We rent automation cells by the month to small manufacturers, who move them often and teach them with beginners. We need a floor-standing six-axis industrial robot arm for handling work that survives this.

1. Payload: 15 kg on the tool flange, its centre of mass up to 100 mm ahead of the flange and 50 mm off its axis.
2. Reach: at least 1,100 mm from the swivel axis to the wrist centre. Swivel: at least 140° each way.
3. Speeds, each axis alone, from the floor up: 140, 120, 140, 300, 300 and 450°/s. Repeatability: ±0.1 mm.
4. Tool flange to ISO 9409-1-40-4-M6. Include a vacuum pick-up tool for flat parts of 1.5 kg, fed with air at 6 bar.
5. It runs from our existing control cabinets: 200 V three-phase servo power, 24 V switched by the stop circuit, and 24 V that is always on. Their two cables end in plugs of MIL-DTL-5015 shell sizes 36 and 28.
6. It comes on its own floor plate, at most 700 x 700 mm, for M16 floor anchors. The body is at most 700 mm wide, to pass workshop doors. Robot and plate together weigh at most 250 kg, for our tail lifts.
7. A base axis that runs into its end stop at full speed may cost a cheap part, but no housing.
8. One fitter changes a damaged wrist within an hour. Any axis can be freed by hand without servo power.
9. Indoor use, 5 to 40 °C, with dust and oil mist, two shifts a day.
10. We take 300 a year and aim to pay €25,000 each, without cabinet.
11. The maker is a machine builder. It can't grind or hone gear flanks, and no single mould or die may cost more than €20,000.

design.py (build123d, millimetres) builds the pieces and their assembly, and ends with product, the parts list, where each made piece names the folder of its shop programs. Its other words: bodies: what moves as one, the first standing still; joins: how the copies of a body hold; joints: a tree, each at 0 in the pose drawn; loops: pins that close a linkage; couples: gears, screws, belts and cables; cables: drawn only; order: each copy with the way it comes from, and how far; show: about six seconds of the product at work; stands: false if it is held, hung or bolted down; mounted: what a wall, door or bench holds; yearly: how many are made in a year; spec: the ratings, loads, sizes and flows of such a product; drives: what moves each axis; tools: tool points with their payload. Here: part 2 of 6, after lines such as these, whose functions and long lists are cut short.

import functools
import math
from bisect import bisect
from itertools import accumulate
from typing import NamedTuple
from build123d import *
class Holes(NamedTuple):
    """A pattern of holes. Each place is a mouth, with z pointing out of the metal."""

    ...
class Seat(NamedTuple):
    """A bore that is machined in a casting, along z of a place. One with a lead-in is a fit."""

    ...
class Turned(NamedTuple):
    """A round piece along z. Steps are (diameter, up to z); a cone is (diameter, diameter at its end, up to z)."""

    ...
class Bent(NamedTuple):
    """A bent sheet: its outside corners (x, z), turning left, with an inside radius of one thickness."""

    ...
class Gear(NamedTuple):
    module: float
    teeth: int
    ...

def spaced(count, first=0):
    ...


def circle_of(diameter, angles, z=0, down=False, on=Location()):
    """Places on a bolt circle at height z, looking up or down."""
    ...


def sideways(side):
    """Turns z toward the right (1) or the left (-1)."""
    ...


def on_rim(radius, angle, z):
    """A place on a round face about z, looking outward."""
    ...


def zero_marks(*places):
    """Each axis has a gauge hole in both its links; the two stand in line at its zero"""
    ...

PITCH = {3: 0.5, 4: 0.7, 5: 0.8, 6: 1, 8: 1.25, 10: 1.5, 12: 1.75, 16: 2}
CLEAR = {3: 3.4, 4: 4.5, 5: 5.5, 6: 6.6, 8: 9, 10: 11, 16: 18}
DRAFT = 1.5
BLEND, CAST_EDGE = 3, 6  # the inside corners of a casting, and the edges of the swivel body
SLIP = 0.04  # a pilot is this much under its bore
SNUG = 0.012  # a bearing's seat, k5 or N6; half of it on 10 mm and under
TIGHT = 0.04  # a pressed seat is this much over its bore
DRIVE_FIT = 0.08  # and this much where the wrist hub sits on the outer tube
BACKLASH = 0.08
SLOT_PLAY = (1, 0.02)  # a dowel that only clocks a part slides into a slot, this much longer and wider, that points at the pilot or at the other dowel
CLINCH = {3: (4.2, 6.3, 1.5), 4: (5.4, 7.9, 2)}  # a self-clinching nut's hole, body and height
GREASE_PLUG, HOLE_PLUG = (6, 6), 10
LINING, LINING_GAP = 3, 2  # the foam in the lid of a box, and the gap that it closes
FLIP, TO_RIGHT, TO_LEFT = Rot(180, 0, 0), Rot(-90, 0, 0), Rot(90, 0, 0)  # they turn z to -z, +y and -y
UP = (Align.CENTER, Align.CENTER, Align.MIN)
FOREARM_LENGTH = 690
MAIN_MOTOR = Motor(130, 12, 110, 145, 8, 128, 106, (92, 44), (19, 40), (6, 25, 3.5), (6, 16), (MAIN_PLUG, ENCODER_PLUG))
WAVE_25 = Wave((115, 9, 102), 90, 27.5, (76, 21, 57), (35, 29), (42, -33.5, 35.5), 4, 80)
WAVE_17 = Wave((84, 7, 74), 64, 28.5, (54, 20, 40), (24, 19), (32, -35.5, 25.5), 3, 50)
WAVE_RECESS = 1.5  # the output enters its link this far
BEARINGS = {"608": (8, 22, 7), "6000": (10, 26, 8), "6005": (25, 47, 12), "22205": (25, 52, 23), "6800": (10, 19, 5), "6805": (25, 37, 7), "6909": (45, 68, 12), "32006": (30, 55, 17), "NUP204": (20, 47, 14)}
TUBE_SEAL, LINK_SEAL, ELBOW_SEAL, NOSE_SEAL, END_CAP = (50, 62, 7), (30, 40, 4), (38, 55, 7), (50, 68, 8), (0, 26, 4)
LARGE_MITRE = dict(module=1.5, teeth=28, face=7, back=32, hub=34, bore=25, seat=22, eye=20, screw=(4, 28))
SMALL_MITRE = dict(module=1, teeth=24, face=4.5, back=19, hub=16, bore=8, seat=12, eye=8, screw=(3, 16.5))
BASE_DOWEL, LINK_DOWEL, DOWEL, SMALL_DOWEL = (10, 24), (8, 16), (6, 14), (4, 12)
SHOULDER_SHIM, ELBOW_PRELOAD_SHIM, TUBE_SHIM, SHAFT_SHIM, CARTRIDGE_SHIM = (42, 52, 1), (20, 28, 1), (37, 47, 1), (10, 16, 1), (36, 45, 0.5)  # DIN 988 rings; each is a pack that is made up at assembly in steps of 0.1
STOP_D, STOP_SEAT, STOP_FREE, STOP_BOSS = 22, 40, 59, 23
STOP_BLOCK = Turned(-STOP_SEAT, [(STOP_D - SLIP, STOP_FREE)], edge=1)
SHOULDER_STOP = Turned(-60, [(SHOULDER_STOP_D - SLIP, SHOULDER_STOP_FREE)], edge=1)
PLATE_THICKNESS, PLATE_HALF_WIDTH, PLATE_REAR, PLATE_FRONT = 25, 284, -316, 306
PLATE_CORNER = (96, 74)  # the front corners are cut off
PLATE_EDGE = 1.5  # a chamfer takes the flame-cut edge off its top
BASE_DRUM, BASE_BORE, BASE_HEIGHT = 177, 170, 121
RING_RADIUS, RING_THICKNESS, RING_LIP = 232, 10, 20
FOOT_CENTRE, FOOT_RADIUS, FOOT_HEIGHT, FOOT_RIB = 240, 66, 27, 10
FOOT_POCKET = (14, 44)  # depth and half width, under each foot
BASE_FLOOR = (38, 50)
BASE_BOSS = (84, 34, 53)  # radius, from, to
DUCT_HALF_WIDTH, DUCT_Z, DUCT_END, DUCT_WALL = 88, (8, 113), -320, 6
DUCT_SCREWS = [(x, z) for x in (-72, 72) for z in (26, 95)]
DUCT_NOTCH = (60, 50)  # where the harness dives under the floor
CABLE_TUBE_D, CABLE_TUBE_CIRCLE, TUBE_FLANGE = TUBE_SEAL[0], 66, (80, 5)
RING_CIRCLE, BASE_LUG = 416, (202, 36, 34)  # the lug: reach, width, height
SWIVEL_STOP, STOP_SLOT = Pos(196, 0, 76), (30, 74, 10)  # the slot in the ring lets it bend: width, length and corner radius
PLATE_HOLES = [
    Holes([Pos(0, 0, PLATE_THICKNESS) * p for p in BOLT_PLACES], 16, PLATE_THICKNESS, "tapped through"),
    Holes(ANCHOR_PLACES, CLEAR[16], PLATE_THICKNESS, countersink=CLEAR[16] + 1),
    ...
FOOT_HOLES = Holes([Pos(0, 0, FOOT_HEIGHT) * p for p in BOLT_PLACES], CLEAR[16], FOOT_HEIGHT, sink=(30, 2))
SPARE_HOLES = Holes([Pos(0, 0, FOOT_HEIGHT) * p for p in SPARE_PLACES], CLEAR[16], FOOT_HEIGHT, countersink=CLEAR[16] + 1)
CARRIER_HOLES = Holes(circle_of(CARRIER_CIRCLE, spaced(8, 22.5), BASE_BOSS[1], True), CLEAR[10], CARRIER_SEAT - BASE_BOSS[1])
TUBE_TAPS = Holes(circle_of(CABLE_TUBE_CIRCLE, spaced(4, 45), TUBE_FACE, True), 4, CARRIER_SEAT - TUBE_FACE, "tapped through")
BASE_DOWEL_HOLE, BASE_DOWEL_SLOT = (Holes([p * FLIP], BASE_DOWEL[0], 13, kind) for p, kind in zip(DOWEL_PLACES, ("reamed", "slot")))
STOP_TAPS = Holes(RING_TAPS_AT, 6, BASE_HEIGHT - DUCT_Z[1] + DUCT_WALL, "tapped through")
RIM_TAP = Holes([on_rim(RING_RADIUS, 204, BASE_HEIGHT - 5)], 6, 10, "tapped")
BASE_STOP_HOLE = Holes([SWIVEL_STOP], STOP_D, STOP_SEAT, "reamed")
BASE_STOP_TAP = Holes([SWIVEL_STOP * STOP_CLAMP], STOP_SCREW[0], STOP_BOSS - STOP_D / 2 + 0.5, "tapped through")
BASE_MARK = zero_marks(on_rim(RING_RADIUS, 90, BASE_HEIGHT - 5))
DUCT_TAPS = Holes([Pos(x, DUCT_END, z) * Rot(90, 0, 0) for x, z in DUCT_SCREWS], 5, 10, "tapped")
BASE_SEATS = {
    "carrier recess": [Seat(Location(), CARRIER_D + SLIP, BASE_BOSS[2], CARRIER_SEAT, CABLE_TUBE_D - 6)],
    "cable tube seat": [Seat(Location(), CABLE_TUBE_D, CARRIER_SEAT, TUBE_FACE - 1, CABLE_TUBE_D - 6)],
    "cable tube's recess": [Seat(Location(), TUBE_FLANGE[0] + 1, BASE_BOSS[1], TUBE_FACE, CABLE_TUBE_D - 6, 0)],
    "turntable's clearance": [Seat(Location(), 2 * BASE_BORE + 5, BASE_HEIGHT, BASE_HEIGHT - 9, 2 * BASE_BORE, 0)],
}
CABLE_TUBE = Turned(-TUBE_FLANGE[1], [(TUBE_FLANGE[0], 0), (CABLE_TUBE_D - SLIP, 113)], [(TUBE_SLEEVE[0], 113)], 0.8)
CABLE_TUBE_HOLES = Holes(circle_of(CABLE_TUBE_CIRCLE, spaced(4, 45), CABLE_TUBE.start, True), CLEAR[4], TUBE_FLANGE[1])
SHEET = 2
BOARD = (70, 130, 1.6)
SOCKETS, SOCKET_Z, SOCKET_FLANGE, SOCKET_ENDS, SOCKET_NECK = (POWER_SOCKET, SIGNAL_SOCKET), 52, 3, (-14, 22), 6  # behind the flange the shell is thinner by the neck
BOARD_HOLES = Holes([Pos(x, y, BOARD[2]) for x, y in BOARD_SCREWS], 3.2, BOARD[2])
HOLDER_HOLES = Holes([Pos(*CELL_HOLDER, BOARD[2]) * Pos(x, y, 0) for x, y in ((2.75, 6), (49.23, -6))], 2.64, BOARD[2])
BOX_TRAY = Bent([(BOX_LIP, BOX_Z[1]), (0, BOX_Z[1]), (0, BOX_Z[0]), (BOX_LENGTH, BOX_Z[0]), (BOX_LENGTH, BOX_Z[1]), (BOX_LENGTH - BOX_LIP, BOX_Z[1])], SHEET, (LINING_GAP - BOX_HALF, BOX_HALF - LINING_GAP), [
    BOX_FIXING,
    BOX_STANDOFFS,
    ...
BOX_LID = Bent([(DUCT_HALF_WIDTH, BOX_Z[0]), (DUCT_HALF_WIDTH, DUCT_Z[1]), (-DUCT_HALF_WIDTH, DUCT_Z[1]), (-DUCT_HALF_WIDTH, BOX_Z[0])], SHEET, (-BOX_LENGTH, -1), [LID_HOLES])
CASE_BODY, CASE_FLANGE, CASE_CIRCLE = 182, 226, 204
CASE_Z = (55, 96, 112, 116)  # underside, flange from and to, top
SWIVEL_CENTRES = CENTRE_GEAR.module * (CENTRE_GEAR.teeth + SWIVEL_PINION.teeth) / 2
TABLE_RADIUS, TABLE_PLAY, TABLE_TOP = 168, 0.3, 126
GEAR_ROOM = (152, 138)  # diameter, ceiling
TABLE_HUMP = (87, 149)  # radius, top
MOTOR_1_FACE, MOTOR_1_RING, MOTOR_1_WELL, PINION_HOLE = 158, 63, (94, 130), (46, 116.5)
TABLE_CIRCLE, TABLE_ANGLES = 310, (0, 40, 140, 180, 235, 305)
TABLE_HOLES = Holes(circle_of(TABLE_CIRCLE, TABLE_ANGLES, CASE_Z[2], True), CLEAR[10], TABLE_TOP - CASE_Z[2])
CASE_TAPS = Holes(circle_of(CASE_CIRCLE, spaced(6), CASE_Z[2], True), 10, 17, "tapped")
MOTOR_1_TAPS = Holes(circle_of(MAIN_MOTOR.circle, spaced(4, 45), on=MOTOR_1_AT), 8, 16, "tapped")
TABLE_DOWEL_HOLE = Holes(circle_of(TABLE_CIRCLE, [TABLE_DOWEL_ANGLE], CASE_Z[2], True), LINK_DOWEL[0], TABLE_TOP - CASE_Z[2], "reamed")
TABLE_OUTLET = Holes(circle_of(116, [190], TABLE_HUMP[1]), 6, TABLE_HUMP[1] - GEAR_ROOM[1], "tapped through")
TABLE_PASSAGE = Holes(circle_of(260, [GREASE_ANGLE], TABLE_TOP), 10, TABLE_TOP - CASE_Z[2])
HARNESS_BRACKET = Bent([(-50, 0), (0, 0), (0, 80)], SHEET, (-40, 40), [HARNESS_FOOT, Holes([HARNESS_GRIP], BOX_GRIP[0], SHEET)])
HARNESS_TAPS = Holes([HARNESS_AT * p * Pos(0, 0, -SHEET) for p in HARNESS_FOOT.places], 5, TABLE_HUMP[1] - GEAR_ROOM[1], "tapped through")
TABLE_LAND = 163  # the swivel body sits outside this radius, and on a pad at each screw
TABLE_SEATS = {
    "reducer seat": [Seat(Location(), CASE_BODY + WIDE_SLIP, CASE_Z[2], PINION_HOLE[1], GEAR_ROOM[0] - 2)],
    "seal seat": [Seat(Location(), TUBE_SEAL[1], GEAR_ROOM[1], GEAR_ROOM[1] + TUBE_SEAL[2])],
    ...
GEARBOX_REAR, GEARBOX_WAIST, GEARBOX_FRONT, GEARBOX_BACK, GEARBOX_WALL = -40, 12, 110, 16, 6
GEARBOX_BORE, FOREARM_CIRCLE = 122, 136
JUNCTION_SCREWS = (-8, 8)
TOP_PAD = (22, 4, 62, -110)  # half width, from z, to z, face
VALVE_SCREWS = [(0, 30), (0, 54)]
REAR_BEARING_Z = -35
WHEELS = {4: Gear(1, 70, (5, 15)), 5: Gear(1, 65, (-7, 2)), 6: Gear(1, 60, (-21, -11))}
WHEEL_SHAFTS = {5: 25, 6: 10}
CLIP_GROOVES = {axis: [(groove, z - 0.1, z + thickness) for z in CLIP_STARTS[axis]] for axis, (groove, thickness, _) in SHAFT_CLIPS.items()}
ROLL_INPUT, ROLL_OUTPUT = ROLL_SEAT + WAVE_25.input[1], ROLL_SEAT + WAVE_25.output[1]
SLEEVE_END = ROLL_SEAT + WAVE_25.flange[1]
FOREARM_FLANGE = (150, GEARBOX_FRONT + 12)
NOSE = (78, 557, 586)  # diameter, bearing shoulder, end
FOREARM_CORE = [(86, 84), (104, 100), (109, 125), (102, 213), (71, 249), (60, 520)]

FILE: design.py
FOREARM_HOLES = Holes(circle_of(FOREARM_CIRCLE, spaced(8, 22.5), FOREARM_FLANGE[1]), CLEAR[6], FOREARM_FLANGE[1] - GEARBOX_FRONT)
SLEEVE_TAPS = Holes(circle_of(WAVE_25.flange[2], spaced(12), SLEEVE_END, True), 4, 9, "tapped")
FOREARM_DOWEL_HOLE = Holes(circle_of(FOREARM_CIRCLE, [0], GEARBOX_FRONT, True), DOWEL[0], DOWEL[1] / 2 + 1, "reamed")
ROLL_ZERO = 150  # where round the forearm its two gauge holes lie
FOREARM_MARK = zero_marks(on_rim(NOSE[0] / 2, ROLL_ZERO, NOSE[1] - 5))
TRAY_FACE, TRAY_SCREWS = -49, (300, 500)
TRAY_TAPS = Holes([Pos(0, TRAY_FACE, z) * TO_LEFT for z in TRAY_SCREWS], 5, 8, "tapped")
FOREARM_SEATS = {
    "reducer seat": [Seat(Location(), WAVE_25.body + SLIP, SLEEVE_END, SLEEVE_END + 33, FOREARM_CORE[0][0])],
    "bearing and seal seat": [Seat(Location(), BEARINGS["6909"][1] - SNUG, NOSE[2], NOSE[1], FOREARM_CORE[-1][0], 1)],
}
NECK_END = -92  # from the wrist centre
HUB_FACE = FOREARM_LENGTH + NECK_END
NOSE_CLIP = (71, NOSE[1] + BEARINGS["6909"][2], 2.5)  # DIN 472 ring for a 68 bore: groove, place, thickness. The wrist hub slides in the bearing: the casting grows more than the tube
TUBE_BEARING_Z = -LARGE_MITRE["back"] - BEARINGS["6005"][2]
NECK_FLANGE, NECK_CIRCLE = (102, 10), 90  # the wrist unbolts here: a key passes outside the forearm's nose

# the three shafts in the forearm and their hubs
HUB_BEARING_Z = ROLL_OUTPUT + 2
TUBE_START = HUB_BEARING_Z + BEARINGS["6805"][2] + 2
TUBE_SEAT, TUBE_SEAT_END, TUBE_FRONT = 40, TUBE_START + 32, HUB_FACE + 6
# The outer tube slides into the roll hub from the front, with its key in one of the hub's two slits. A collar clamps the hub; its screw is reached through the forearm's sleeve.
COLLAR, COLLAR_SLIT = (45, 73, 19), 2  # bore, outside, width
COLLAR_AT = Pos(0, 0, TUBE_SEAT_END - 2 - COLLAR[2] / 2) * Rot(0, 0, 180)
COLLAR_SCREW = Pos(30, 7, 0) * TO_RIGHT
COLLAR_THREAD = Holes([COLLAR_SCREW * Pos(0, 0, -7 - COLLAR_SLIT / 2)], 8, 24)
COLLAR_WAY = Holes([COLLAR_AT * COLLAR_SCREW * Pos(0, 0, 50)], 14, 22)  # the elbow housing covers it
TUBE_KEY, HUB_SLIT = (4, 20, 2.5), 26
TUBE_KEY_SEAT = on_rim(TUBE_SEAT / 2 - TUBE_KEY[2], 0, TUBE_SEAT_END - HUB_SLIT / 2)
ROLL_HUB = Turned(ROLL_OUTPUT - WAVE_RECESS, [(82, ROLL_OUTPUT + 7), (49, TUBE_SEAT_END - 2 - COLLAR[2]), (COLLAR[0], TUBE_SEAT_END)],
                  [(WAVE_25.output[0] + SLIP, ROLL_OUTPUT), (BEARINGS["6805"][1] - SNUG, TUBE_START - 2), (34, TUBE_START), (TUBE_SEAT, TUBE_SEAT_END)])
ROLL_HUB_HOLES = Holes(circle_of(WAVE_25.output[2], spaced(12), ROLL_OUTPUT + 7), CLEAR[4], 7)
# The wrist hub is pressed onto the tube on the bench, as far as its ledge, and stays on it. Three dog points bear in a groove, so it needs no clocking: the gauge holes give axis 4 its zero.
LOCK_SCREW, LOCK_DOG, LOCK_ANGLES, LOCK_Z, LOCK_GROOVE = (5, 8), (3.5, 2.5), spaced(3, 105), HUB_FACE - NECK_FLANGE[1] / 2, (37, 4.5)
HUB_START, HUB_SEAL_START, HUB_END = NOSE[1] - 2, NOSE_CLIP[1] + 3, FOREARM_LENGTH + TUBE_BEARING_Z - TUBE_SHIM[2]
OUTER_TUBE = Turned(TUBE_START, [(TUBE_SEAT - SLIP / 2, TUBE_SEAT_END + 2), (42, HUB_START - 1), (TUBE_SEAT + DRIVE_FIT, TUBE_FRONT)], [(32, TUBE_FRONT)],
                    grooves=[(LOCK_GROOVE[0], LOCK_Z - LOCK_GROOVE[1] / 2, LOCK_Z + LOCK_GROOVE[1] / 2)])
WRIST_HUB = Turned(HUB_START, [(BEARINGS["6909"][0] - SNUG, HUB_SEAL_START), (NOSE_SEAL[0], HUB_FACE - NECK_FLANGE[1]), (NECK_FLANGE[0], HUB_FACE), (47 - SLIP, HUB_END)],
                   [(TUBE_SEAT + 0.5, HUB_SEAL_START - 1.5), (TUBE_SEAT + 0.5, TUBE_SEAT, HUB_SEAL_START), (TUBE_SEAT, TUBE_FRONT), (34, HUB_END)])  # its bore is eased under the bearing's seat
WRIST_HUB_HOLES = Holes(circle_of(NECK_CIRCLE, spaced(6), HUB_FACE - NECK_FLANGE[1], True), CLEAR[5], NECK_FLANGE[1], sink=(9, 5))
HUB_DOWEL_HOLE = Holes(circle_of(NECK_CIRCLE, [30], HUB_FACE), SMALL_DOWEL[0], NECK_FLANGE[1], "reamed")
LOCK_TAPS = Holes([on_rim(30, a, LOCK_Z) for a in LOCK_ANGLES], LOCK_SCREW[0], 30.5 - TUBE_SEAT / 2, "tapped through")
LOCK_WAYS = Holes([on_rim(NECK_FLANGE[0] / 2, a, LOCK_Z) for a in LOCK_ANGLES], CLEAR[5], NECK_FLANGE[0] / 2 - 30, "pointed")
HUB_MARK = zero_marks(on_rim(NECK_FLANGE[0] / 2, ROLL_ZERO, LOCK_Z))
TUBE_END = FOREARM_LENGTH - LARGE_MITRE["seat"]
NEST, NEST_FIT = BEARINGS["6800"], 0.01  # m5 under the front one; a spacer hands it the mitre gear's thrust
NEST_Z = 22  # this far in, the rear nest bearing lifts the central shaft's whirling speed to 5200 rpm; it runs at 3750
# Both inner shafts are located at the wrist. Their rear ends slide in their bearings, so the forearm pulls out of the elbow housing as a unit.
# The tube's bearing lies between two shim packs, which carry its outer ring and set the mounting distance of both mitre gears. A pack behind the flange wheel takes out the central shaft's end play.
END_GAP = 0.5  # a large mitre gear seats on its hub only
MIDDLE_TUBE = Turned(WHEELS[5].z[0] - 3, [(WHEEL_SHAFTS[5] - SLIP / 2, TUBE_START), (29, FOREARM_LENGTH + TUBE_BEARING_Z), (25 + SNUG, TUBE_END - END_GAP)],
                     [(NEST[1] - SNUG, NEST_Z + NEST[2]), (17, TUBE_END - NEST[2]), (NEST[1] + SNUG / 2, TUBE_END - END_GAP)], 0.3, CLIP_GROOVES[5])  # its two shoulders locate the central shaft, one each way
CENTRAL_SHAFT = Turned(REAR_BEARING_Z, [(WHEEL_SHAFTS[6] - SNUG / 2, NEST_Z + NEST[2] + 1), (12.5, NEST_Z + NEST[2] + 7), (15, TUBE_END - 12), (12.5, TUBE_END - NEST[2]),
                                        (NEST[0] + NEST_FIT, FOREARM_LENGTH - SMALL_MITRE["back"]), (8 + TIGHT / 2, FOREARM_LENGTH - 10)], edge=0.3, grooves=CLIP_GROOVES[6])
CENTRE_HOLE = (3, 2.6)  # in the central shaft's rear end: diameter and depth

# ---------------------------------------------------------------- wrist (origin at its centre, x along axis 5)
BARREL_RADIUS, BARREL_LEFT, BEND_OUTPUT = 41, 33, 34
NECK_SKIN = [(NECK_FLANGE[0], NECK_END), (NECK_FLANGE[0], NECK_END + NECK_FLANGE[1]), (58, -70), (58, -20)]
MITRE_ROOM = (46, 23)  # diameter, left wall
BEND_SEAT = BEND_OUTPUT + WAVE_25.output[1]
BEND_RING = BEND_SEAT - WAVE_25.flange[1]
BEND_INPUT = BEND_SEAT - WAVE_25.input[1]
BARREL_HOLES = Holes(circle_of(WAVE_25.output[2], (75, 105, 135, 165, 195, 225, 255, 285), BARREL_LEFT, on=sideways(-1) * Rot(0, 0, 180)), CLEAR[4], BARREL_LEFT + BEND_OUTPUT, sink=(7.5, 37))
NECK_TAPS = Holes(circle_of(NECK_CIRCLE, spaced(6), NECK_END, True), 5, 15, "tapped through")
NECK_DOWEL_HOLE = Holes(circle_of(NECK_CIRCLE, [30], NECK_END, True), SMALL_DOWEL[0], SMALL_DOWEL[1] / 2 + 1, "reamed")
SIDE_GEAR, IDLER = Gear(1, 36, (53, 61)), Gear(1, 48, (53, 61))
IDLER_Z = SIDE_GEAR.module * (SIDE_GEAR.teeth + IDLER.teeth) / 2
UPPER_Z = 2 * IDLER_Z  # the second cross shaft
CHEEK_X, CHEEK_RADII = (36, 51), (44, 36)
CHEEK_BEARING_Z = CHEEK_X[1] - BEARINGS["6909"][2] - 0.2  # its outer ring lies between a shoulder and the side cover; the first cartridge slides in it
RING_INNER, BRIDGE_RADIUS, NOSE_START = 38.5, 30, 72  # the fork is left as cast inside, 3 clear of the barrel on each side
FLANGE_INPUT = UPPER_Z + SMALL_MITRE["back"] + 4
FLANGE_SEAT = FLANGE_INPUT - WAVE_17.input[1]
FLANGE_OUTPUT = FLANGE_SEAT + WAVE_17.output[1]
UPPER_ROOM = (38, UPPER_Z - 16)  # diameter, floor
CARTRIDGE_D, CARTRIDGE_RECESS, CARTRIDGE_BEARINGS = 36, 46, (25, 36)
CLIP = (27.2, CARTRIDGE_BEARINGS[1] + BEARINGS["6000"][2], 1.2)  # DIN 472 ring for a 26 bore: groove, place, thickness
CARTRIDGE = Turned(MITRE_ROOM[1], [(CARTRIDGE_D - SLIP / 2, BARREL_LEFT + CARTRIDGE_SHIM[2]), (BEARINGS["6909"][0] - SNUG, CHEEK_X[1])], [(22, CARTRIDGE_BEARINGS[0]), (26 + SNUG / 2, CHEEK_X[1])],
                   grooves=[(CLIP[0], CLIP[1], CLIP[1] + CLIP[2] + 0.1)])
CROSS_SPACER = (22, 25.8, CARTRIDGE_BEARINGS[1] - CARTRIDGE_BEARINGS[0] - BEARINGS["6000"][2])  # the outer rings slide in, with this between them
CARTRIDGE_SCREW, CARTRIDGE_SCREW_X = (5, 10), -28  # each cartridge goes in after its mate, on the shims that give the right backlash, and a set screw clamps it
WRIST_CLAMP = Holes([Rot(135, 0, 0) * Pos(CARTRIDGE_SCREW_X, 0, BARREL_RADIUS)], CARTRIDGE_SCREW[0], BARREL_RADIUS - CARTRIDGE_D / 2 + 0.5, "tapped through")
CLAMP_SPOT = Seat(Pos(CARTRIDGE_SCREW_X, 0, UPPER_Z) * TO_LEFT, 10, WAVE_17.flange[0] / 2, BRIDGE_RADIUS - 1, lead=0)  # a spot face in the slope of the nose, where the drill starts
TILT_CLAMP = Holes([CLAMP_SPOT.at * Pos(0, 0, CLAMP_SPOT.floor)], CARTRIDGE_SCREW[0], CLAMP_SPOT.floor - CARTRIDGE_D / 2 + 0.5, "tapped through")
# Each gear room of the wrist has two plugs, to fill it and to let the old grease out
WRIST_PLUGS = Holes([Rot(side * 135, 0, 0) * Pos(25, 0, BARREL_RADIUS) for side in (-1, 1)], GREASE_PLUG[0], BARREL_RADIUS - MITRE_ROOM[0] / 2 + 0.5, "tapped through")
TILT_PLUGS = Holes([on_rim(WAVE_17.flange[0] / 2, a, UPPER_Z + 8) for a in (90, 270)], GREASE_PLUG[0], (WAVE_17.flange[0] - UPPER_ROOM[0] - 5) / 2, "tapped through")
BEND_ZERO = Rot(-135, 0, 0)
WRIST_MARK = zero_marks(BEND_ZERO * Pos(5 - BARREL_LEFT, 0, BARREL_RADIUS))
TILT_MARKS = zero_marks(BEND_ZERO * Pos(-CHEEK_X[0] - 7, 0, CHEEK_RADII[0]), on_rim(WAVE_17.flange[0] / 2, 90, FLANGE_SEAT - 16))
CROSS_SHAFT = Turned(10, [(8 + TIGHT / 2, SMALL_MITRE["back"]), (10 + SNUG / 2, CARTRIDGE_BEARINGS[0] + BEARINGS["6000"][2]), (13, CARTRIDGE_BEARINGS[1]), (10 + SNUG / 2, SIDE_GEAR.z[0]), (8 + TIGHT / 2, SIDE_GEAR.z[1])], edge=0.3)
SIDE_COVER = (5, 16, 9, 13, 12, 6)  # flange, height, inset of the crown and of the room, depth of the room, edge radius
SIDE_GEAR_BLANK = Turned(SIDE_GEAR.z[0], [(SIDE_GEAR.tip, SIDE_GEAR.z[1])], [(8, SIDE_GEAR.z[1])], 0.3)
IDLER_BLANK = Turned(IDLER.z[0], [(IDLER.tip, IDLER.z[1])], [(19, IDLER.z[0] + 1), (22 - SNUG, IDLER.z[1])], 0.3)
IDLER_CLIP = (7.6, 0.8, 1.5)  # DIN 471: groove, thickness, width. It holds the idler's bearing on the pin, which ends just under the side cover and so can't creep out
IDLER_PIN = Turned(CHEEK_X[0] + 1, [(8 + TIGHT / 2, CHEEK_X[1]), (11, IDLER.z[0] + 1), (8 + SNUG / 2, CHEEK_X[1] + SIDE_COVER[4] - 0.2)], edge=0.3,
                   grooves=[(IDLER_CLIP[0], IDLER.z[1] - 0.1, IDLER.z[1] + IDLER_CLIP[1] + 0.1)])
BEND_SHIM = 0.5  # chosen for the backlash of the large mitre gears; it is in halves, so that the shaft stays in
BEND_SHAFT = Turned(LARGE_MITRE["seat"] + END_GAP, [(25 + TIGHT / 2, LARGE_MITRE["back"]), (27, BEND_INPUT - 8), (WAVE_25.shaft[1] - SLIP, BEND_INPUT + BEND_SHIM), (WAVE_25.input[0], BEND_INPUT + 4)], [(18, BEND_INPUT + 4)], 0.3)
BEND_SHAFT_HOLES = Holes(circle_of(WAVE_25.input[2], spaced(6), BEND_INPUT + 4), CLEAR[3], 4 - BEND_SHIM)
BEND_SHIM_HOLES = Holes(circle_of(WAVE_25.input[2], spaced(6, 30)[:3], BEND_SHIM), CLEAR[3], BEND_SHIM)
FLANGE_SHAFT = Turned(UPPER_Z + 10, [(8 + TIGHT / 2, FLANGE_INPUT - 4), (WAVE_17.input[0], FLANGE_INPUT), (WAVE_17.shaft[1] - SLIP, FLANGE_INPUT + 6)], edge=0.3)
FLANGE_SHAFT_HOLES = Holes(circle_of(WAVE_17.input[2], spaced(6), FLANGE_INPUT - 4, True), CLEAR[3], 4)
BEND_COVER = Turned(BEND_SEAT, [(WAVE_25.flange[0], BEND_SEAT + 19), (WAVE_25.flange[0], 50, BEND_SEAT + 44)], [(WAVE_25.body + 1, BEND_SEAT + 29), (46, BEND_SEAT + 41.5), (0, BEND_SEAT + 44)], 1, crown=42)
BEND_COVER_HOLES = Holes(circle_of(WAVE_25.flange[2], spaced(12), BEND_SEAT + 35), CLEAR[4], 35, sink=(7.5, 17))
RING_TAPS = Holes(circle_of(WAVE_25.flange[2], spaced(12), BEND_RING, on=sideways(1)), 4, BEND_RING - RING_INNER, "tapped through")
NOSE_TAPS = Holes(circle_of(WAVE_17.flange[2], spaced(12), FLANGE_SEAT), 3, 7, "tapped")
SIDE_SCREWS = [Pos(x, y, 0) for x, y in ((-39, 0), (UPPER_Z + 31, 0), (4, -39), (4, 39), (UPPER_Z - 4, -31.5), (UPPER_Z - 4, 31.5))]
CHEEK_TAPS = Holes([sideways(-1) * Pos(0, 0, CHEEK_X[1]) * p for p in SIDE_SCREWS], 4, 9, "tapped")
IDLER_HOLE = Holes([sideways(-1) * Pos(IDLER_Z, 0, CHEEK_X[1])], 8, CHEEK_X[1] - CHEEK_X[0] + 1, "reamed")
WRIST_SEATS = {
    "output recess": [Seat(sideways(1), WAVE_25.output[0] + SLIP, BEND_OUTPUT + WAVE_RECESS, BEND_OUTPUT, MITRE_ROOM[0] - 5)],
    "gear room": [Seat(sideways(1), MITRE_ROOM[0], BEND_OUTPUT, -MITRE_ROOM[1], CARTRIDGE_D - 5, 0)],
    "cartridge seat": [Seat(sideways(-1), CARTRIDGE_D, BARREL_LEFT, MITRE_ROOM[1] - 1, CARTRIDGE_D - 5)],
    "tube bearing seat": [Seat(Location(), BEARINGS["6005"][1], NECK_END, TUBE_SHIM[2] - LARGE_MITRE["back"], MITRE_ROOM[0] - 6)],
    "gear way": [Seat(Location(), MITRE_ROOM[0] - 1, TUBE_SHIM[2] - LARGE_MITRE["back"], 0, MITRE_ROOM[0] - 6, 0)],
}
TILT_SEATS = {
    "bend reducer seat": [Seat(sideways(1), WAVE_25.body + SLIP, BEND_RING, RING_INNER - 1, WAVE_25.body - 5)],
    "cheek bearing seat": [Seat(sideways(-1), BEARINGS["6909"][1] - SNUG, CHEEK_X[1], CHEEK_BEARING_Z, BEARINGS["6909"][1] - 8)],
    "cheek bearing shoulder": [Seat(sideways(-1), BEARINGS["6909"][1] - 3.5, CHEEK_BEARING_Z, CHEEK_X[0] - 1, BEARINGS["6909"][1] - 8, 0)],
    "cartridge recess": [Seat(sideways(-1) * Pos(UPPER_Z, 0, 0), CARTRIDGE_RECESS, CHEEK_X[1], BARREL_LEFT, CARTRIDGE_D - 5, 0)],
    "cartridge seat": [Seat(sideways(-1) * Pos(UPPER_Z, 0, 0), CARTRIDGE_D, BARREL_LEFT, 8, CARTRIDGE_D - 5)],
    "flange reducer seat": [Seat(Location(), WAVE_17.body + SLIP, FLANGE_SEAT, FLANGE_SEAT - WAVE_17.depth - 1, UPPER_ROOM[0] + 6)],
}
SIDE_COVER_HOLES = Holes([Pos(0, 0, SIDE_COVER[0]) * p for p in SIDE_SCREWS], CLEAR[4], SIDE_COVER[0])
SIDE_COVER_PLUGS = Holes([Pos(x, y, SIDE_COVER[1]) for x, y in ((-25, 0), (69, 19))], GREASE_PLUG[0], SIDE_COVER[1] - SIDE_COVER[4], "tapped through")
TOOL_FACE = FLANGE_OUTPUT + 13.5
TOOL_CIRCLE = 40  # ISO 9409-1-40-4-M6
TOOL_FLANGE = Turned(FLANGE_OUTPUT - WAVE_RECESS, [(60, TOOL_FACE - 6), (50 - SLIP / 2, TOOL_FACE)], [(WAVE_17.output[0] + SLIP, FLANGE_OUTPUT), (26, FLANGE_OUTPUT + 2), (0, TOOL_FACE - 6), (25, TOOL_FACE)])
FLANGE_HOLES = Holes(circle_of(WAVE_17.output[2], (75, 105, 165, 195, 255, 285), TOOL_FACE), CLEAR[3], TOOL_FACE - FLANGE_OUTPUT, sink=(6, 5.5))
FLANGE_TAPS = Holes(circle_of(TOOL_CIRCLE, spaced(4, 45), TOOL_FACE), 6, TOOL_FACE - FLANGE_OUTPUT, "tapped through")
FLANGE_DOWEL = Holes(circle_of(TOOL_CIRCLE, [0], TOOL_FACE), DOWEL[0], DOWEL[1] / 2, "reamed")
FLANGE_MARK = zero_marks(on_rim(TOOL_FLANGE.outside[0][0] / 2, 90, FLANGE_OUTPUT + 4))

# ---------------------------------------------------------------- tool, boxes and tray
TOOL_PLATE_Z, TOOL_PLATE = 238, (128, 84, 8, -8)  # length, width, thickness, middle
TOOL_STEM = Turned(TOOL_FACE - 4, [(25 - SLIP, TOOL_FACE), (54, TOOL_FACE + 8), (28, TOOL_PLATE_Z)])
STEM_HOLES = Holes(circle_of(TOOL_CIRCLE, spaced(4, 45), TOOL_FACE + 8), CLEAR[6], 8)
STEM_DOWEL = Holes(circle_of(TOOL_CIRCLE, [0], TOOL_FACE + 8), 6.1, 8)
STEM_TAPS = Holes(circle_of(15, spaced(2, 90), TOOL_PLATE_Z), 5, 13, "tapped")
TOOL_PLATE_HOLES = Holes(circle_of(15, spaced(2, 90), TOOL_PLATE[2]), CLEAR[5], TOOL_PLATE[2])
TOOL_DOWELS = circle_of(18, spaced(2))
STEM_END_HOLES = Holes([Pos(0, 0, TOOL_PLATE_Z) * p for p in TOOL_DOWELS], SMALL_DOWEL[0], SMALL_DOWEL[1] / 2, "reamed")
TOOL_DOWEL_HOLE, TOOL_DOWEL_SLOT = (Holes([Pos(0, 0, TOOL_PLATE[2]) * p], SMALL_DOWEL[0], TOOL_PLATE[2], kind) for p, kind in zip(TOOL_DOWELS, ("reamed", "slot")))
NOZZLE_HOLES = Holes([Pos(x, y, TOOL_PLATE[2]) for x, y in ((-48, -22), (-22, 26))], CLEAR[10], TOOL_PLATE[2])
NOZZLE_STUD = TOOL_PLATE[2] + 10  # it passes the plate, and its hose fitting is its nut
NOZZLE, FITTING = (21, 42), (15, 26)  # diameter, length
CUP = (40, 8, 10, 6)  # the suction lip in a nozzle: diameter and how far it stands out; its neck's diameter and length
FITTING_THREAD = 11
TRAY_HOLES = Holes([Pos(0, z, SHEET - TRAY_FACE) for z in TRAY_SCREWS], CLEAR[5], SHEET)
TRAY_TIES, TIE_SPAN = [(13, 417), (5, 478)], 22  # the conduit is tied down here, through two holes
TIE_HOLES = Holes([Pos(x + side * TIE_SPAN / 2, z, SHEET - TRAY_FACE) for x, z in TRAY_TIES for side in (-1, 1)], 5, SHEET)
TRAY = Bent([(44, 34), (44, SHEET - TRAY_FACE), (-21, SHEET - TRAY_FACE), (-21, 39)], SHEET, (256, 560), [TRAY_HOLES, TIE_HOLES])
BRACKET_SHEET, BRACKET_SIDE = 3, 109
BRACKET_TOP = BRACKET_SHEET - TOP_PAD[3]
BLACK_BOX_SCREWS = Holes([Pos(BRACKET_SIDE - BRACKET_SHEET, z, 52) * sideways(-1) for z in (30, 70)], CLEAR[5], BRACKET_SHEET)
BRACKET = Bent([(BRACKET_SIDE, 36), (BRACKET_SIDE, BRACKET_TOP), (-58, BRACKET_TOP)], BRACKET_SHEET, (2, 84), [
    Holes([Pos(x, z, BRACKET_TOP) for x, z in VALVE_SCREWS], CLEAR[6], BRACKET_SHEET),
    BLACK_BOX_SCREWS,
])
VALVE_BLOCK = (-58, 40, -8, 74, 44)  # from x, to x, from z, to z, height
VALVE_PORTS = (8, 26, 48)  # two outlets and the inlet, along the forearm
VALVE_SOCKET = Pos(5, VALVE_BLOCK[3] + 66, BRACKET_TOP + 16) * TO_RIGHT  # their lead enters here
VALVE_HOLES = Holes([Pos(x, z, BRACKET_TOP + VALVE_BLOCK[4]) for x, z in VALVE_SCREWS], CLEAR[6], VALVE_BLOCK[4], sink=(11, 24))
BLACK_BOX, BLACK_BOX_WIDTH = [(140, -6), (140, 84), (15, 76), (-95, 8), (-95, -6)], 62  # along and above the forearm's line
BLACK_BOX_THREAD = 14
BLACK_BOX_INLET, ANGLE_GLAND = Pos(BRACKET_SIDE, -10, 48) * Rot(14, 0, 0) * sideways(-1) * Rot(0, 0, -90), (18, 10, 26)  # its feed comes in at the side, by an angle gland: diameter, rise and leg
JUNCTION_LENGTH, JUNCTION_LIP, JUNCTION_SHEET = 84, 14, 1.5
JUNCTION_Y, JUNCTION_Z = (-16, 32), (-12, 42)  # off and along the tail's line
JUNCTION_LID_SCREWS = [(x, 8) for x in (JUNCTION_LIP - 5, JUNCTION_LENGTH - JUNCTION_LIP + 5)]
JUNCTION_FIXING = Holes([Pos(JUNCTION_SHEET, y, 0) * sideways(1) for y in JUNCTION_SCREWS], CLEAR[5], JUNCTION_SHEET)
GLAND, GLAND_NUT = (16, 10, 19, 23), (22, 5)  # M16 x 1.5: thread, bore, across flats and height; across flats and height
AIR_ELBOW, AIR_HOSE = (14, 16, 18), 10  # across, and the length of its two legs; the hose
AIR_BRANCH = Pos(0, 0, AIR_ELBOW[0] / 2 + 0.5) * sideways(-1)
STRIP = (44, 10, 16)  # the plug strip's length, width and height
STRIP_AT = Pos(42, -9, JUNCTION_Z[0] + JUNCTION_SHEET)
STRIP_SCREWS = [Pos(x, 0, 0) * FLIP for x in (-16, 16)]
STRIP_FIXING = Holes([STRIP_AT * p * Pos(0, 0, JUNCTION_SHEET) for p in STRIP_SCREWS], CLEAR[3], JUNCTION_SHEET)
AIR_PORT = Holes([Pos(JUNCTION_LENGTH, -6, 28) * sideways(1)], CLINCH[4][0], JUNCTION_SHEET)  # the air stays outside the box: its elbow is screwed on here
GLAND_PORTS = Holes([Pos(JUNCTION_LENGTH, 17, 23) * sideways(1), Pos(56, 16, JUNCTION_Z[0]) * FLIP], GLAND[0] + 0.2, JUNCTION_SHEET)  # the user's line, and the terminal box's feed
JUNCTION_NUTS = Holes([Pos(x, y, JUNCTION_Z[1]) for x, y in JUNCTION_LID_SCREWS], CLINCH[3][0], JUNCTION_SHEET)
JUNCTION_ACCESS = Holes([Pos(JUNCTION_LENGTH, y, 0) * sideways(1) for y in JUNCTION_SCREWS], HOLE_PLUG, JUNCTION_SHEET)  # a driver reaches the fixing screws
JUNCTION_TRAY = Bent([(JUNCTION_LIP, JUNCTION_Z[1]), (0, JUNCTION_Z[1]), (0, JUNCTION_Z[0]), (JUNCTION_LENGTH, JUNCTION_Z[0]), (JUNCTION_LENGTH, JUNCTION_Z[1]), (JUNCTION_LENGTH - JUNCTION_LIP, JUNCTION_Z[1])], JUNCTION_SHEET, JUNCTION_Y, [
    JUNCTION_FIXING,
    AIR_PORT,
    GLAND_PORTS,
    STRIP_FIXING,
    JUNCTION_ACCESS,
    JUNCTION_NUTS,
])
LID_ROOM = LINING_GAP + JUNCTION_SHEET

LID_TOP, LID_SIDES = JUNCTION_Z[1] + LID_ROOM, (JUNCTION_Y[0] - LID_ROOM, JUNCTION_Y[1] + LID_ROOM)
JUNCTION_LID_HOLES = Holes([Pos(y, -x, LID_TOP) for x, y in JUNCTION_LID_SCREWS], CLEAR[3], JUNCTION_SHEET)
JUNCTION_LID = Bent([(LID_SIDES[1], JUNCTION_Z[0]), (LID_SIDES[1], LID_TOP), (LID_SIDES[0], LID_TOP), (LID_SIDES[0], JUNCTION_Z[0])], JUNCTION_SHEET, (-JUNCTION_LENGTH, 0), [JUNCTION_LID_HOLES])


# ---------------------------------------------------------------- lofted bodies
def section(x, y0, y1, z0, z1, n, mid, slope, side):
    """The outline across X at x: y0 to y1 wide at height mid, z0 to z1 high. n: 2 an ellipse, 3 full, 6 nearly square; (above, below) if they differ. Both halves lean in from mid by slope, the draft."""
    y, half, edges = (y0 + y1) / 2, (y1 - y0) / 2, []
    for high, power in zip((z1 - mid, z0 - mid), n if isinstance(n, tuple) else (n, n)):
        if abs(high) < 1e-6:
            edges.append(Edge.make_line((x, y1, mid), (x, y0, mid)))
            continue
        lean = min(slope * abs(high), 0.6 * half)
        turns = [k * math.pi / 400 for k in range(401)]
        rise = [abs(math.sin(t)) ** (2 / power) if 0 < k < 400 else 0 for k, t in enumerate(turns)]
        fine = [Vector(x, y + (half - lean * r) * math.copysign(abs(math.cos(t)) ** (2 / power), math.cos(t)), mid + high * r) for t, r in zip(turns, rise)]
        run = [0, *accumulate((b - a).length for a, b in zip(fine, fine[1:]))]
        spots = [(bisect(run, s := run[-1] * k / 12) - 1, s) for k in range(1, 12)]
        points = [fine[0], *(fine[i] + (fine[i + 1] - fine[i]) * ((s - run[i]) / (run[i + 1] - run[i])) for i, s in spots), fine[-1]]
        ways = [Vector(0, -lean, way * high).normalized() * (run[-1] / 12) for way in (1, -1)]
        edges.append(Edge.make_spline(points, ways, parameters=list(range(13)), scale=False))
    return Wire([edges[side < 0], Edge.make_line((x, y0, mid), (x, y1, mid))] if side else edges)


def rounded(s, depth, how):
    """Rows that close the end s over depth: a "dome", a barrel about "y" or "z" (which narrows at its tip, for draft), or "flat" with an edge of that radius."""
    x, y0, y1, z0, z1, n, mid = s
    y, out = (y0 + y1) / 2, []
    for f in (0.12, 0.2, 0.3, 0.4, 0.5, 0.6, 0.7, 0.8, 0.87, 0.93, 0.97, 0.99, 1):
        fy, fz = {"dome": (f, f), "y": (1, f), "z": (f, 1 - (1 - f) ** 4 * 1.3), "flat": (1, 1)}[how]
        edge = abs(depth) * (1 - f) * (how == "flat")
        out.append((x + depth * (1 - math.sqrt(1 - f * f)), y + (y0 - y) * fy + edge, y + (y1 - y) * fy - edge, mid + (z0 - mid) * fz + edge, mid + (z1 - mid) * fz - edge, n, mid))
    return out


def even(rows):
    """Rows at even steps, on curves that pass through the given ones and never overshoot them: a loft through uneven sections bulges."""
    flat = [(*r[:5], *(r[5] if isinstance(r[5], tuple) else (r[5], r[5])), r[6]) for r in rows]
    steps = [math.hypot(b[0] - a[0], max(abs(v - u) for u, v in zip(a[1:5], b[1:5]))) for a, b in zip(flat, flat[1:])]
    rates = [[(v - u) / h for u, v in zip(a, b)] for a, b, h in zip(flat, flat[1:], steps)]
    slopes = [rates[0], *([2 * p * q / (p + q) if p * q > 0 else 0 for p, q in zip(a, b)] for a, b in zip(rates, rates[1:])), rates[-1]]
    out, count = [], min(max(round(sum(steps) / 15), 20), 40)
    for i in range(count):
        s, k = i * sum(steps) / (count - 1), 0
        while k < len(steps) - 1 and s > steps[k]:
            s, k = s - steps[k], k + 1
        t, h = s / steps[k], steps[k]
        r = [(1 + 2 * t) * (1 - t) ** 2 * a + t * (1 - t) ** 2 * h * p + t * t * (3 - 2 * t) * b + t * t * (t - 1) * h * q for a, b, p, q in zip(flat[k], flat[k + 1], slopes[k], slopes[k + 1])]
        out.append((*r[:5], (r[5], r[6]), r[7]))
    return out


def laid(rows, wall, start, end, past):
    rows = [(*r[:5], r[5] if len(r) > 5 else 2.5, r[6] if len(r) > 6 else (r[3] + r[4]) / 2) for r in rows]
    if wall:
        slope = lambda k, i: (rows[min(k + 1, len(rows) - 1)][i] - rows[max(k - 1, 0)][i]) / (rows[min(k + 1, len(rows) - 1)][0] - rows[max(k - 1, 0)][0])
        rows = [(r[0], *(r[i] + wall * math.hypot(1, slope(k, i)) * (1 if i % 2 else -1) for i in range(1, 5)), *r[5:]) for k, r in enumerate(rows)]
    for way, how in ((1, start), (-1, end)):
        first, rest = (rows[0], rows[1:]) if way > 0 else (rows[-1], rows[-2::-1])
        first = (first[0] + way * (wall if how else -past * bool(wall)), *first[1:])
        rows = ((rounded(first, way * max(how[0] - wall, 1), how[1]) if how else [first]) + rest)[::way]
    return even(rows)


def body(rows, wall=0.0, start=None, end=None, side=0, past=1.0, draft=1.5, at=Plane.XY):
    """A smooth solid along X through rows (x, y0, y1, z0, z1, n, mid); n and mid may be left off; mid = z0 (a flat bottom) is for solid bodies with square or dome ends only.
    start, end: (depth, "dome", "y", "z" or "flat") closes that end inside the first or last x, round or with an edge radius, and the next row lies further in than depth; None cuts it square and leaves it open.
    With wall: the room inside, which runs past an open end. side: 1 or -1 gives only what lies above or below mid; a room then reaches 1 past it, so that a half shell is the one less the other. at: where X, Y and Z lie."""
    rows = [(*r[:6], r[6] - side * bool(wall)) for r in laid(rows, wall, start, end, past)]
    near = [(rows[max(k - 1, 0)], rows[min(k + 1, len(rows) - 1)]) for k in range(len(rows))]
    steep = [min(math.hypot(1, max(abs(b[1] - a[1]), abs(b[2] - a[2])) / (b[0] - a[0])), 4) for a, b in near]
    return Solid.make_loft([at * section(*r, math.tan(math.radians(draft)) * s, side) for r, s in zip(rows, steep)])


# ---------------------------------------------------------------- sketches and features that the pieces share
def corners_of(start, steps):
    points, z = [], start
    for *diameters, end in steps:
        points += [(diameters[0] / 2, z), (diameters[-1] / 2, end)]
        z = end
    return [p for p, before in zip(points, [None, *points]) if p != before]


def turned_outline(piece):
    """The outside and the inside as (radius, z), both rising, with their chamfers."""
    outside = corners_of(piece.start, piece.outside)
    loop = outside + corners_of(piece.start, piece.inside or [(0, outside[-1][1])])[::-1]
    cut = []
    for k, corner in enumerate(loop):
        here = Vector(corner)
        a, b = here - Vector(loop[k - 1]), Vector(loop[(k + 1) % len(loop)]) - here
        edge = min(piece.edge, 0.4 * a.length, 0.4 * b.length)
        broken = corner[0] > 0 and a.normalized().cross(b.normalized()).Z > 0.9
        cut.append([(p.X, p.Y) for p in ([here - a.normalized() * edge, here + b.normalized() * edge] if broken else [here])])
    return sum(cut[:len(outside)], []), sum(cut[len(outside):], [])[::-1]


def half_section(points):
    """A sketch of (radius, z) corners, to be revolved about z."""
    return Face(Wire.make_polygon([(r, 0, z) for r, z in points]))


def turn(piece):
    outside, inside = turned_outline(piece)
    revolve(half_section(outside + inside[::-1]), Axis.Z)
    for d, z0, z1 in piece.grooves:
        outside, inside = (next((step[0] for step in steps if step[-1] > z0), 0) for steps in (piece.outside, piece.inside))
        other = outside / 2 + 1 if outside - d < d - inside else inside / 2 - 1
        revolve(half_section([(d / 2, z0), (other, z0), (other, z1), (d / 2, z1)]), Axis.Z, mode=Mode.SUBTRACT)


def barrel(at, d, z0, z1, mode=Mode.ADD):
    with Locations(at * Pos(0, 0, min(z0, z1))):
        Cylinder(d / 2, abs(z1 - z0), align=UP, mode=mode)


def bore(seats):
    for at, d, mouth, floor, _, lead in sum(seats.values(), []):
        out = math.copysign(1, mouth - floor)
        mouth_corners = [(d / 2, mouth - out * lead), (d / 2 + lead, mouth)] if lead else [(d / 2, mouth)]
        add(at * Solid.revolve(half_section([(0, floor), (d / 2, floor), *mouth_corners, (0, mouth)]), 360, Axis.Z), mode=Mode.SUBTRACT)


def boss(at, radius, z0, z1, edge=0, mode=Mode.ADD):
    """A cast boss that narrows from z0 toward z1."""
    top = radius - abs(z1 - z0) * math.tan(math.radians(DRAFT))
    sketch = half_section([(0, z0), (radius, z0), (top, z1), (0, z1)])
    if edge:
        sketch = sketch.fillet_2d(edge, [v for v in sketch.vertices() if v.X > 1 and abs(v.Z - z1) < 1e-6])
    add(at * Solid.revolve(sketch, 360, Axis.Z), mode=mode)


def slot_outline(width):
    radius = (width + SLOT_PLAY[1]) / 2
    return Pos(-SLOT_PLAY[0] / 2, 0, 0) * lozenge(radius, radius, SLOT_PLAY[0])


def drill(*patterns):
    for holes in patterns:
        with Locations(*holes.places):
            down = (Align.CENTER, Align.CENTER, Align.MAX)
            if holes.kind == "pointed":
                add(Solid.revolve(half_section([(0, 0), (0, -holes.depth - 0.3 * holes.d), (holes.d / 2, -holes.depth), (holes.d / 2, 0)]), 360, Axis.Z), mode=Mode.SUBTRACT)
                continue
            if holes.kind == "slot":
                add(Solid.extrude(slot_outline(holes.d), (0, 0, -holes.depth)), mode=Mode.SUBTRACT)
                continue
            Cylinder(holes.d / 2, holes.depth, align=down, mode=Mode.SUBTRACT)
            if holes.kind == "tapped":
                Cylinder((holes.d - PITCH[holes.d]) / 2, holes.depth + 2.5 * PITCH[holes.d], align=down, mode=Mode.SUBTRACT)
            if holes.sink[0]:
                Cylinder(holes.sink[0] / 2, holes.sink[1], align=down, mode=Mode.SUBTRACT)
            if holes.countersink:
                Cone(holes.d / 2, holes.countersink / 2, (holes.countersink - holes.d) / 2, align=down, mode=Mode.SUBTRACT)


def polygon(points, radius=0):
    """A sketch through corners that are rounded to one radius; it looks toward +z."""
    sketch = Face(Wire.make_polygon(points))
    sketch = sketch if sketch.normal_at().Z > 0 else Face(Wire.make_polygon(points[::-1]))
    return sketch.fillet_2d(radius, sketch.vertices()) if radius else sketch


def lozenge(r0, r1, length):
    """Two circles on the x axis and the tangents between them."""
    sine = (r0 - r1) / length
    a, b = ([Vector(x + r * sine, side * r * math.sqrt(1 - sine**2)) for side in (-1, 1)] for x, r in ((0, r0), (length, r1)))
    return Face(Wire([Edge.make_line(a[0], b[0]), Edge.make_three_point_arc(b[0], (length + r1, 0), b[1]), Edge.make_line(b[1], a[1]), Edge.make_three_point_arc(a[1], (-r0, 0), a[0])]))


def drafted(sketch, z0, z1, edge=0):
    """A sketch drawn from z0 to z1 with draft, its far edge rounded."""
    solid = Solid.extrude_taper(sketch, (0, 0, abs(z1 - z0)), DRAFT)
    if edge:
        solid = solid.fillet(edge, solid.faces().sort_by(Axis.Z)[-1].edges())
    return Pos(0, 0, z0) * (solid if z1 > z0 else solid.mirror(Plane.XY))


def blend(casting, radius, where=lambda spot: True):
    """Rounds the inside corners of the casting so far, all of them or those whose middle lies where asked."""
    solid, sides = casting.part.solid(), {}
    for face in solid.faces():
        for edge in face.edges():
            sides.setdefault(edge, []).append(face)
    corners = []
    for edge, faces in sides.items():
        spot = edge @ 0.5
        apart = faces[0].normal_at(spot) - faces[-1].normal_at(spot)
        if where(spot) and apart.length > 0.3 and solid.is_inside(spot + apart.normalized() * 0.2):
            corners.append(edge)
    fillet(corners, radius)


def roof(at, size):
    """What is cut from a face's stock to give it draft both ways from the parting, which is the place's XZ."""
    drop = size / 2 * math.tan(math.radians(1.2))
    section = Face(Wire.make_polygon([(-size / 2, y, z) for y, z in ((0, -0.1), (size / 2, -0.1 - drop), (size / 2, 3), (-size / 2, 3), (-size / 2, -0.1 - drop))]))
    return at * Solid.extrude(section, (size, 0, 0))


def fold(sheet):
    t, corners = sheet.thickness, [Vector(c) for c in sheet.corners]
    inward = [Vector(0, 0, 1).cross((b - a).normalized()) * t for a, b in zip(corners, corners[1:])]
    inner = [c + a + b for c, a, b in zip(corners, [Vector(), *inward], [*inward, Vector()])]
    sketch = polygon(corners + inner[::-1])
    for points, radius in ((corners, 2 * t), (inner, t)):
        sketch = sketch.fillet_2d(radius, [v for v in sketch.vertices() if any((v.center() - p).length < 1e-6 for p in points[1:-1])])
    extrude(Plane.XZ.offset(-sheet.y[0]) * sketch, sheet.y[1] - sheet.y[0], dir=(0, 1, 0))
    drill(*sheet.holes)


def half_tooth(gear_radius, module, radius):
    """Half the angle of a 20 degree involute tooth at a radius."""
    involute = lambda r: math.tan(a := math.acos(min(1, gear_radius * math.cos(math.radians(20)) / r))) - a
    return (math.pi * module / 2 - BACKLASH) / (2 * gear_radius) + involute(gear_radius) - involute(radius)


def cut_teeth(gear):
    """Keeps the toothed outline over the gear's face; a tooth points along +x."""
    pitch = gear.module * gear.teeth / 2
    root, tip, base = pitch - 1.25 * gear.module, pitch + gear.module + 0.2, pitch * math.cos(math.radians(20))
    start = max(base, root + 0.2)
    spot = lambda r, side, k: Vector(r, 0, gear.z[0]).rotate(Axis.Z, 360 * k / gear.teeth + side * math.degrees(half_tooth(pitch, gear.module, r)))
    edges = []
    for k in range(gear.teeth):
        rising, falling = ([spot(r, side, k) for r in (root, start, pitch, tip)] for side in (-1, 1))
        edges += [Edge.make_line(*rising[:2]), Edge.make_three_point_arc(*rising[1:]), Edge.make_line(rising[3], falling[3]),
                  Edge.make_three_point_arc(*falling[:0:-1]), Edge.make_line(falling[1], falling[0]), Edge.make_line(falling[0], spot(root, -1, k + 1))]
    gaps = Face(Wire.make_circle(tip + 1, Plane.XY.offset(gear.z[0])), [Wire(edges)])
    extrude(gaps, gear.z[1] - gear.z[0], dir=(0, 0, 1), mode=Mode.SUBTRACT)


def turned_piece(piece, *patterns, gear=None):
    with BuildPart() as part:
        turn(piece)
        drill(*patterns)
        if gear:
            cut_teeth(gear)
    return part.part


def bent_piece(sheet):
    with BuildPart() as part:
        fold(sheet)
    return part.part


# ---------------------------------------------------------------- base
def floor_plate_outline():
    x, (dx, dy) = PLATE_HALF_WIDTH, PLATE_CORNER
    return polygon([(-x, PLATE_REAR), (x, PLATE_REAR), (x, PLATE_FRONT - dy), (x - dx, PLATE_FRONT), (dx - x, PLATE_FRONT), (-x, PLATE_FRONT - dy)], 4)


def make_floor_plate():
    with BuildPart() as plate:
        extrude(floor_plate_outline(), PLATE_THICKNESS)
        chamfer(plate.faces().sort_by(Axis.Z)[-1].edges(), PLATE_EDGE)
        drill(*PLATE_HOLES)
    return plate.part


def base_casting(stock=0):
    """The base as cast; stock is what its machined faces carry."""
    under, lip = BASE_HEIGHT - RING_THICKNESS, BASE_HEIGHT - RING_LIP
    low, high = DUCT_Z
    duct = lambda wall: Plane.XZ * polygon([(wall - DUCT_HALF_WIDTH, low + wall), (DUCT_HALF_WIDTH - wall, low + wall), (DUCT_HALF_WIDTH - wall, high - wall), (wall - DUCT_HALF_WIDTH, high - wall)], 5)
    with BuildPart() as base:
        ring = half_section([(0, -stock), (BASE_DRUM, -stock), (BASE_DRUM, under), (RING_RADIUS - 7, under), (RING_RADIUS - 7, lip), (RING_RADIUS, lip), (RING_RADIUS, BASE_HEIGHT + stock), (0, BASE_HEIGHT + stock)])
        revolve(ring.fillet_2d(3, [v for v in ring.vertices() if lip - 1 < v.Z < under + 1]), Axis.Z)
        for angle in spaced(4, 45):
            add(Rot(0, 0, angle) * Pos(120, 0, 0) * drafted(lozenge(FOOT_RADIUS + 4, FOOT_RADIUS, FOOT_CENTRE - 120), 0, FOOT_HEIGHT, 5))
            if stock:
                extrude(Rot(0, 0, angle) * Pos(120, 0, 0) * lozenge(FOOT_RADIUS + 4, FOOT_RADIUS, FOOT_CENTRE - 120), -stock)
            rib = polygon([(BASE_BORE, 20), (FOOT_CENTRE + 14, 20), (FOOT_CENTRE - 28, 60), (BASE_DRUM + 22, under + 2), (BASE_BORE, under + 2)])
            extrude(Rot(0, 0, angle) * (Plane.XZ * rib), FOOT_RIB / 2, both=True)
            pocket = polygon([(BASE_DRUM + 7, -FOOT_POCKET[1]), (FOOT_CENTRE - 12, -FOOT_POCKET[1]), (FOOT_CENTRE - 12, FOOT_POCKET[1]), (BASE_DRUM + 7, FOOT_POCKET[1])], 8)
            add(Rot(0, 0, angle) * drafted(pocket, -3, FOOT_POCKET[0], 4), mode=Mode.SUBTRACT)
        reach, width, height = BASE_LUG
        lug = polygon([(-reach, -width / 2), (20 - BASE_BORE, -width / 2), (20 - BASE_BORE, width / 2), (-reach, width / 2)], 7)
        add(drafted(lug, -stock, height, 5))
        blend(base, BLEND)
        barrel(Pos(SWIVEL_STOP.position.X, 0, 0), 2 * STOP_BOSS, -stock, SWIVEL_STOP.position.Z)
        with BuildSketch(Plane(SWIVEL_STOP).offset(1)):
            RectangleRounded(*STOP_SLOT)
        extrude(amount=BASE_HEIGHT, mode=Mode.SUBTRACT)
        extrude(duct(0), stock - DUCT_END, dir=(0, -1, 0))
        extrude(Pos(0, 20 - BASE_BORE - DUCT_HALF_WIDTH / 4, 0) * duct(DUCT_WALL), 200, dir=(0, -1, 0), mode=Mode.SUBTRACT)
        extrude(Pos(0, -120, 0) * duct(DUCT_WALL), 100, dir=(0, -1, 0), mode=Mode.SUBTRACT)
        barrel(Location(), 2 * BASE_BORE, -10, BASE_HEIGHT + 10, Mode.SUBTRACT)
        barrel(Location(), 2 * BASE_BORE + 2, *BASE_FLOOR)
        with BuildSketch(Plane.XY.offset(BASE_FLOOR[0])):
            with Locations((0, -BASE_BORE)):
                RectangleRounded(DUCT_NOTCH[0], 2 * DUCT_NOTCH[1], 12)
        extrude(amount=BASE_FLOOR[1] - BASE_FLOOR[0], mode=Mode.SUBTRACT)
        barrel(Location(), 2 * BASE_BOSS[0], BASE_BOSS[1] - stock, BASE_BOSS[2])
        barrel(Location(), CABLE_TUBE_D - 6, 0, BASE_HEIGHT, Mode.SUBTRACT)
        for x, z in DUCT_SCREWS:  # corner bosses for the box's screws
            with Locations((math.copysign(abs(x) + 2.5, x), DUCT_END - stock, z + math.copysign(3.5, z - SOCKET_Z))):
                Box(21, 18 + stock, 23, align=(Align.CENTER, Align.MIN, Align.CENTER))
        blend(base, BLEND - 1, lambda spot: math.hypot(spot.X, spot.Y) < BASE_BOSS[0] + 1)
    return base.part


def make_base():
    with BuildPart() as base:
        add(base_casting())
        bore(BASE_SEATS)
        drill(FOOT_HOLES, SPARE_HOLES, CARRIER_HOLES, TUBE_TAPS, STOP_TAPS, DUCT_TAPS, BASE_DOWEL_HOLE, BASE_DOWEL_SLOT, BASE_STOP_HOLE, BASE_STOP_TAP, RIM_TAP, BASE_MARK)
    return base.part


def make_stop_block():
    return turned_piece(STOP_BLOCK)


def make_shoulder_stop():
    return turned_piece(SHOULDER_STOP)


def make_cable_tube():
    return turned_piece(CABLE_TUBE, CABLE_TUBE_HOLES)


def make_box_tray():
    return bent_piece(BOX_TRAY)


def make_box_lid():
    return bent_piece(BOX_LID)


def make_brake_board():
    with BuildPart() as board:
        Box(*BOARD, align=UP)
        drill(BOARD_HOLES, HOLDER_HOLES)
    return board.part


# ---------------------------------------------------------------- swivel
def table_casting(stock=0):
    """The turntable carries the swivel body, motor 1 and the gear room."""
    with BuildPart() as table:
        low, top, rim = CASE_Z[2] - stock, TABLE_TOP + stock, TABLE_RADIUS - TABLE_PLAY / 2 + stock
        revolve(half_section([(0, low), (rim + stock / 5, low), (rim, top), (TABLE_LAND + 0.5, top), (TABLE_LAND, TABLE_TOP - 1), (0, TABLE_TOP - 1)]), Axis.Z)
        for place in TABLE_HOLES.places + TABLE_DOWEL_HOLE.places:
            boss(Pos(place.position.X, place.position.Y, 0), 11, TABLE_TOP - 2, top)
        boss(Location(), TABLE_HUMP[0], TABLE_TOP - 2, TABLE_HUMP[1], 5)
        boss(Pos(0, SWIVEL_CENTRES, 0), MOTOR_1_RING, TABLE_TOP - 2, MOTOR_1_FACE + stock)
        for angle in spaced(4, 45):
            add(Pos(0, SWIVEL_CENTRES, 0) * Rot(0, 0, angle) * Pos(MAIN_MOTOR.circle / 2 - 20, 0, 0) * drafted(lozenge(18, 11, 20), TABLE_TOP - 2, MOTOR_1_FACE + stock))
        for angle in (0, 180, 240, 300):  # the other two of the reducer's threads lie under the motor's ring
            add(Rot(0, 0, angle) * Pos(CASE_CIRCLE / 2 - 24, 0, 0) * drafted(lozenge(20, 13, 24), TABLE_TOP - 2, GEAR_ROOM[1], 3))
        blend(table, BLEND, lambda spot: math.hypot(spot.X, spot.Y) < TABLE_CIRCLE / 2 - 20)
        boss(Pos(0, SWIVEL_CENTRES, 0), MOTOR_1_WELL[0] / 2 - 3, MOTOR_1_FACE + 3, MOTOR_1_WELL[1], 4, Mode.SUBTRACT)
        boss(Location(), GEAR_ROOM[0] / 2, CASE_Z[2] - 3, GEAR_ROOM[1], 2, Mode.SUBTRACT)
    return table.part


def make_turntable():
    with BuildPart() as table:
        add(table_casting())
        bore(TABLE_SEATS)
        drill(TABLE_HOLES, CASE_TAPS, MOTOR_1_TAPS, TABLE_DOWEL_HOLE, TABLE_OUTLET, TABLE_PASSAGE, HARNESS_TAPS)
    return table.part


def make_harness_bracket():
    return bent_piece(HARNESS_BRACKET)
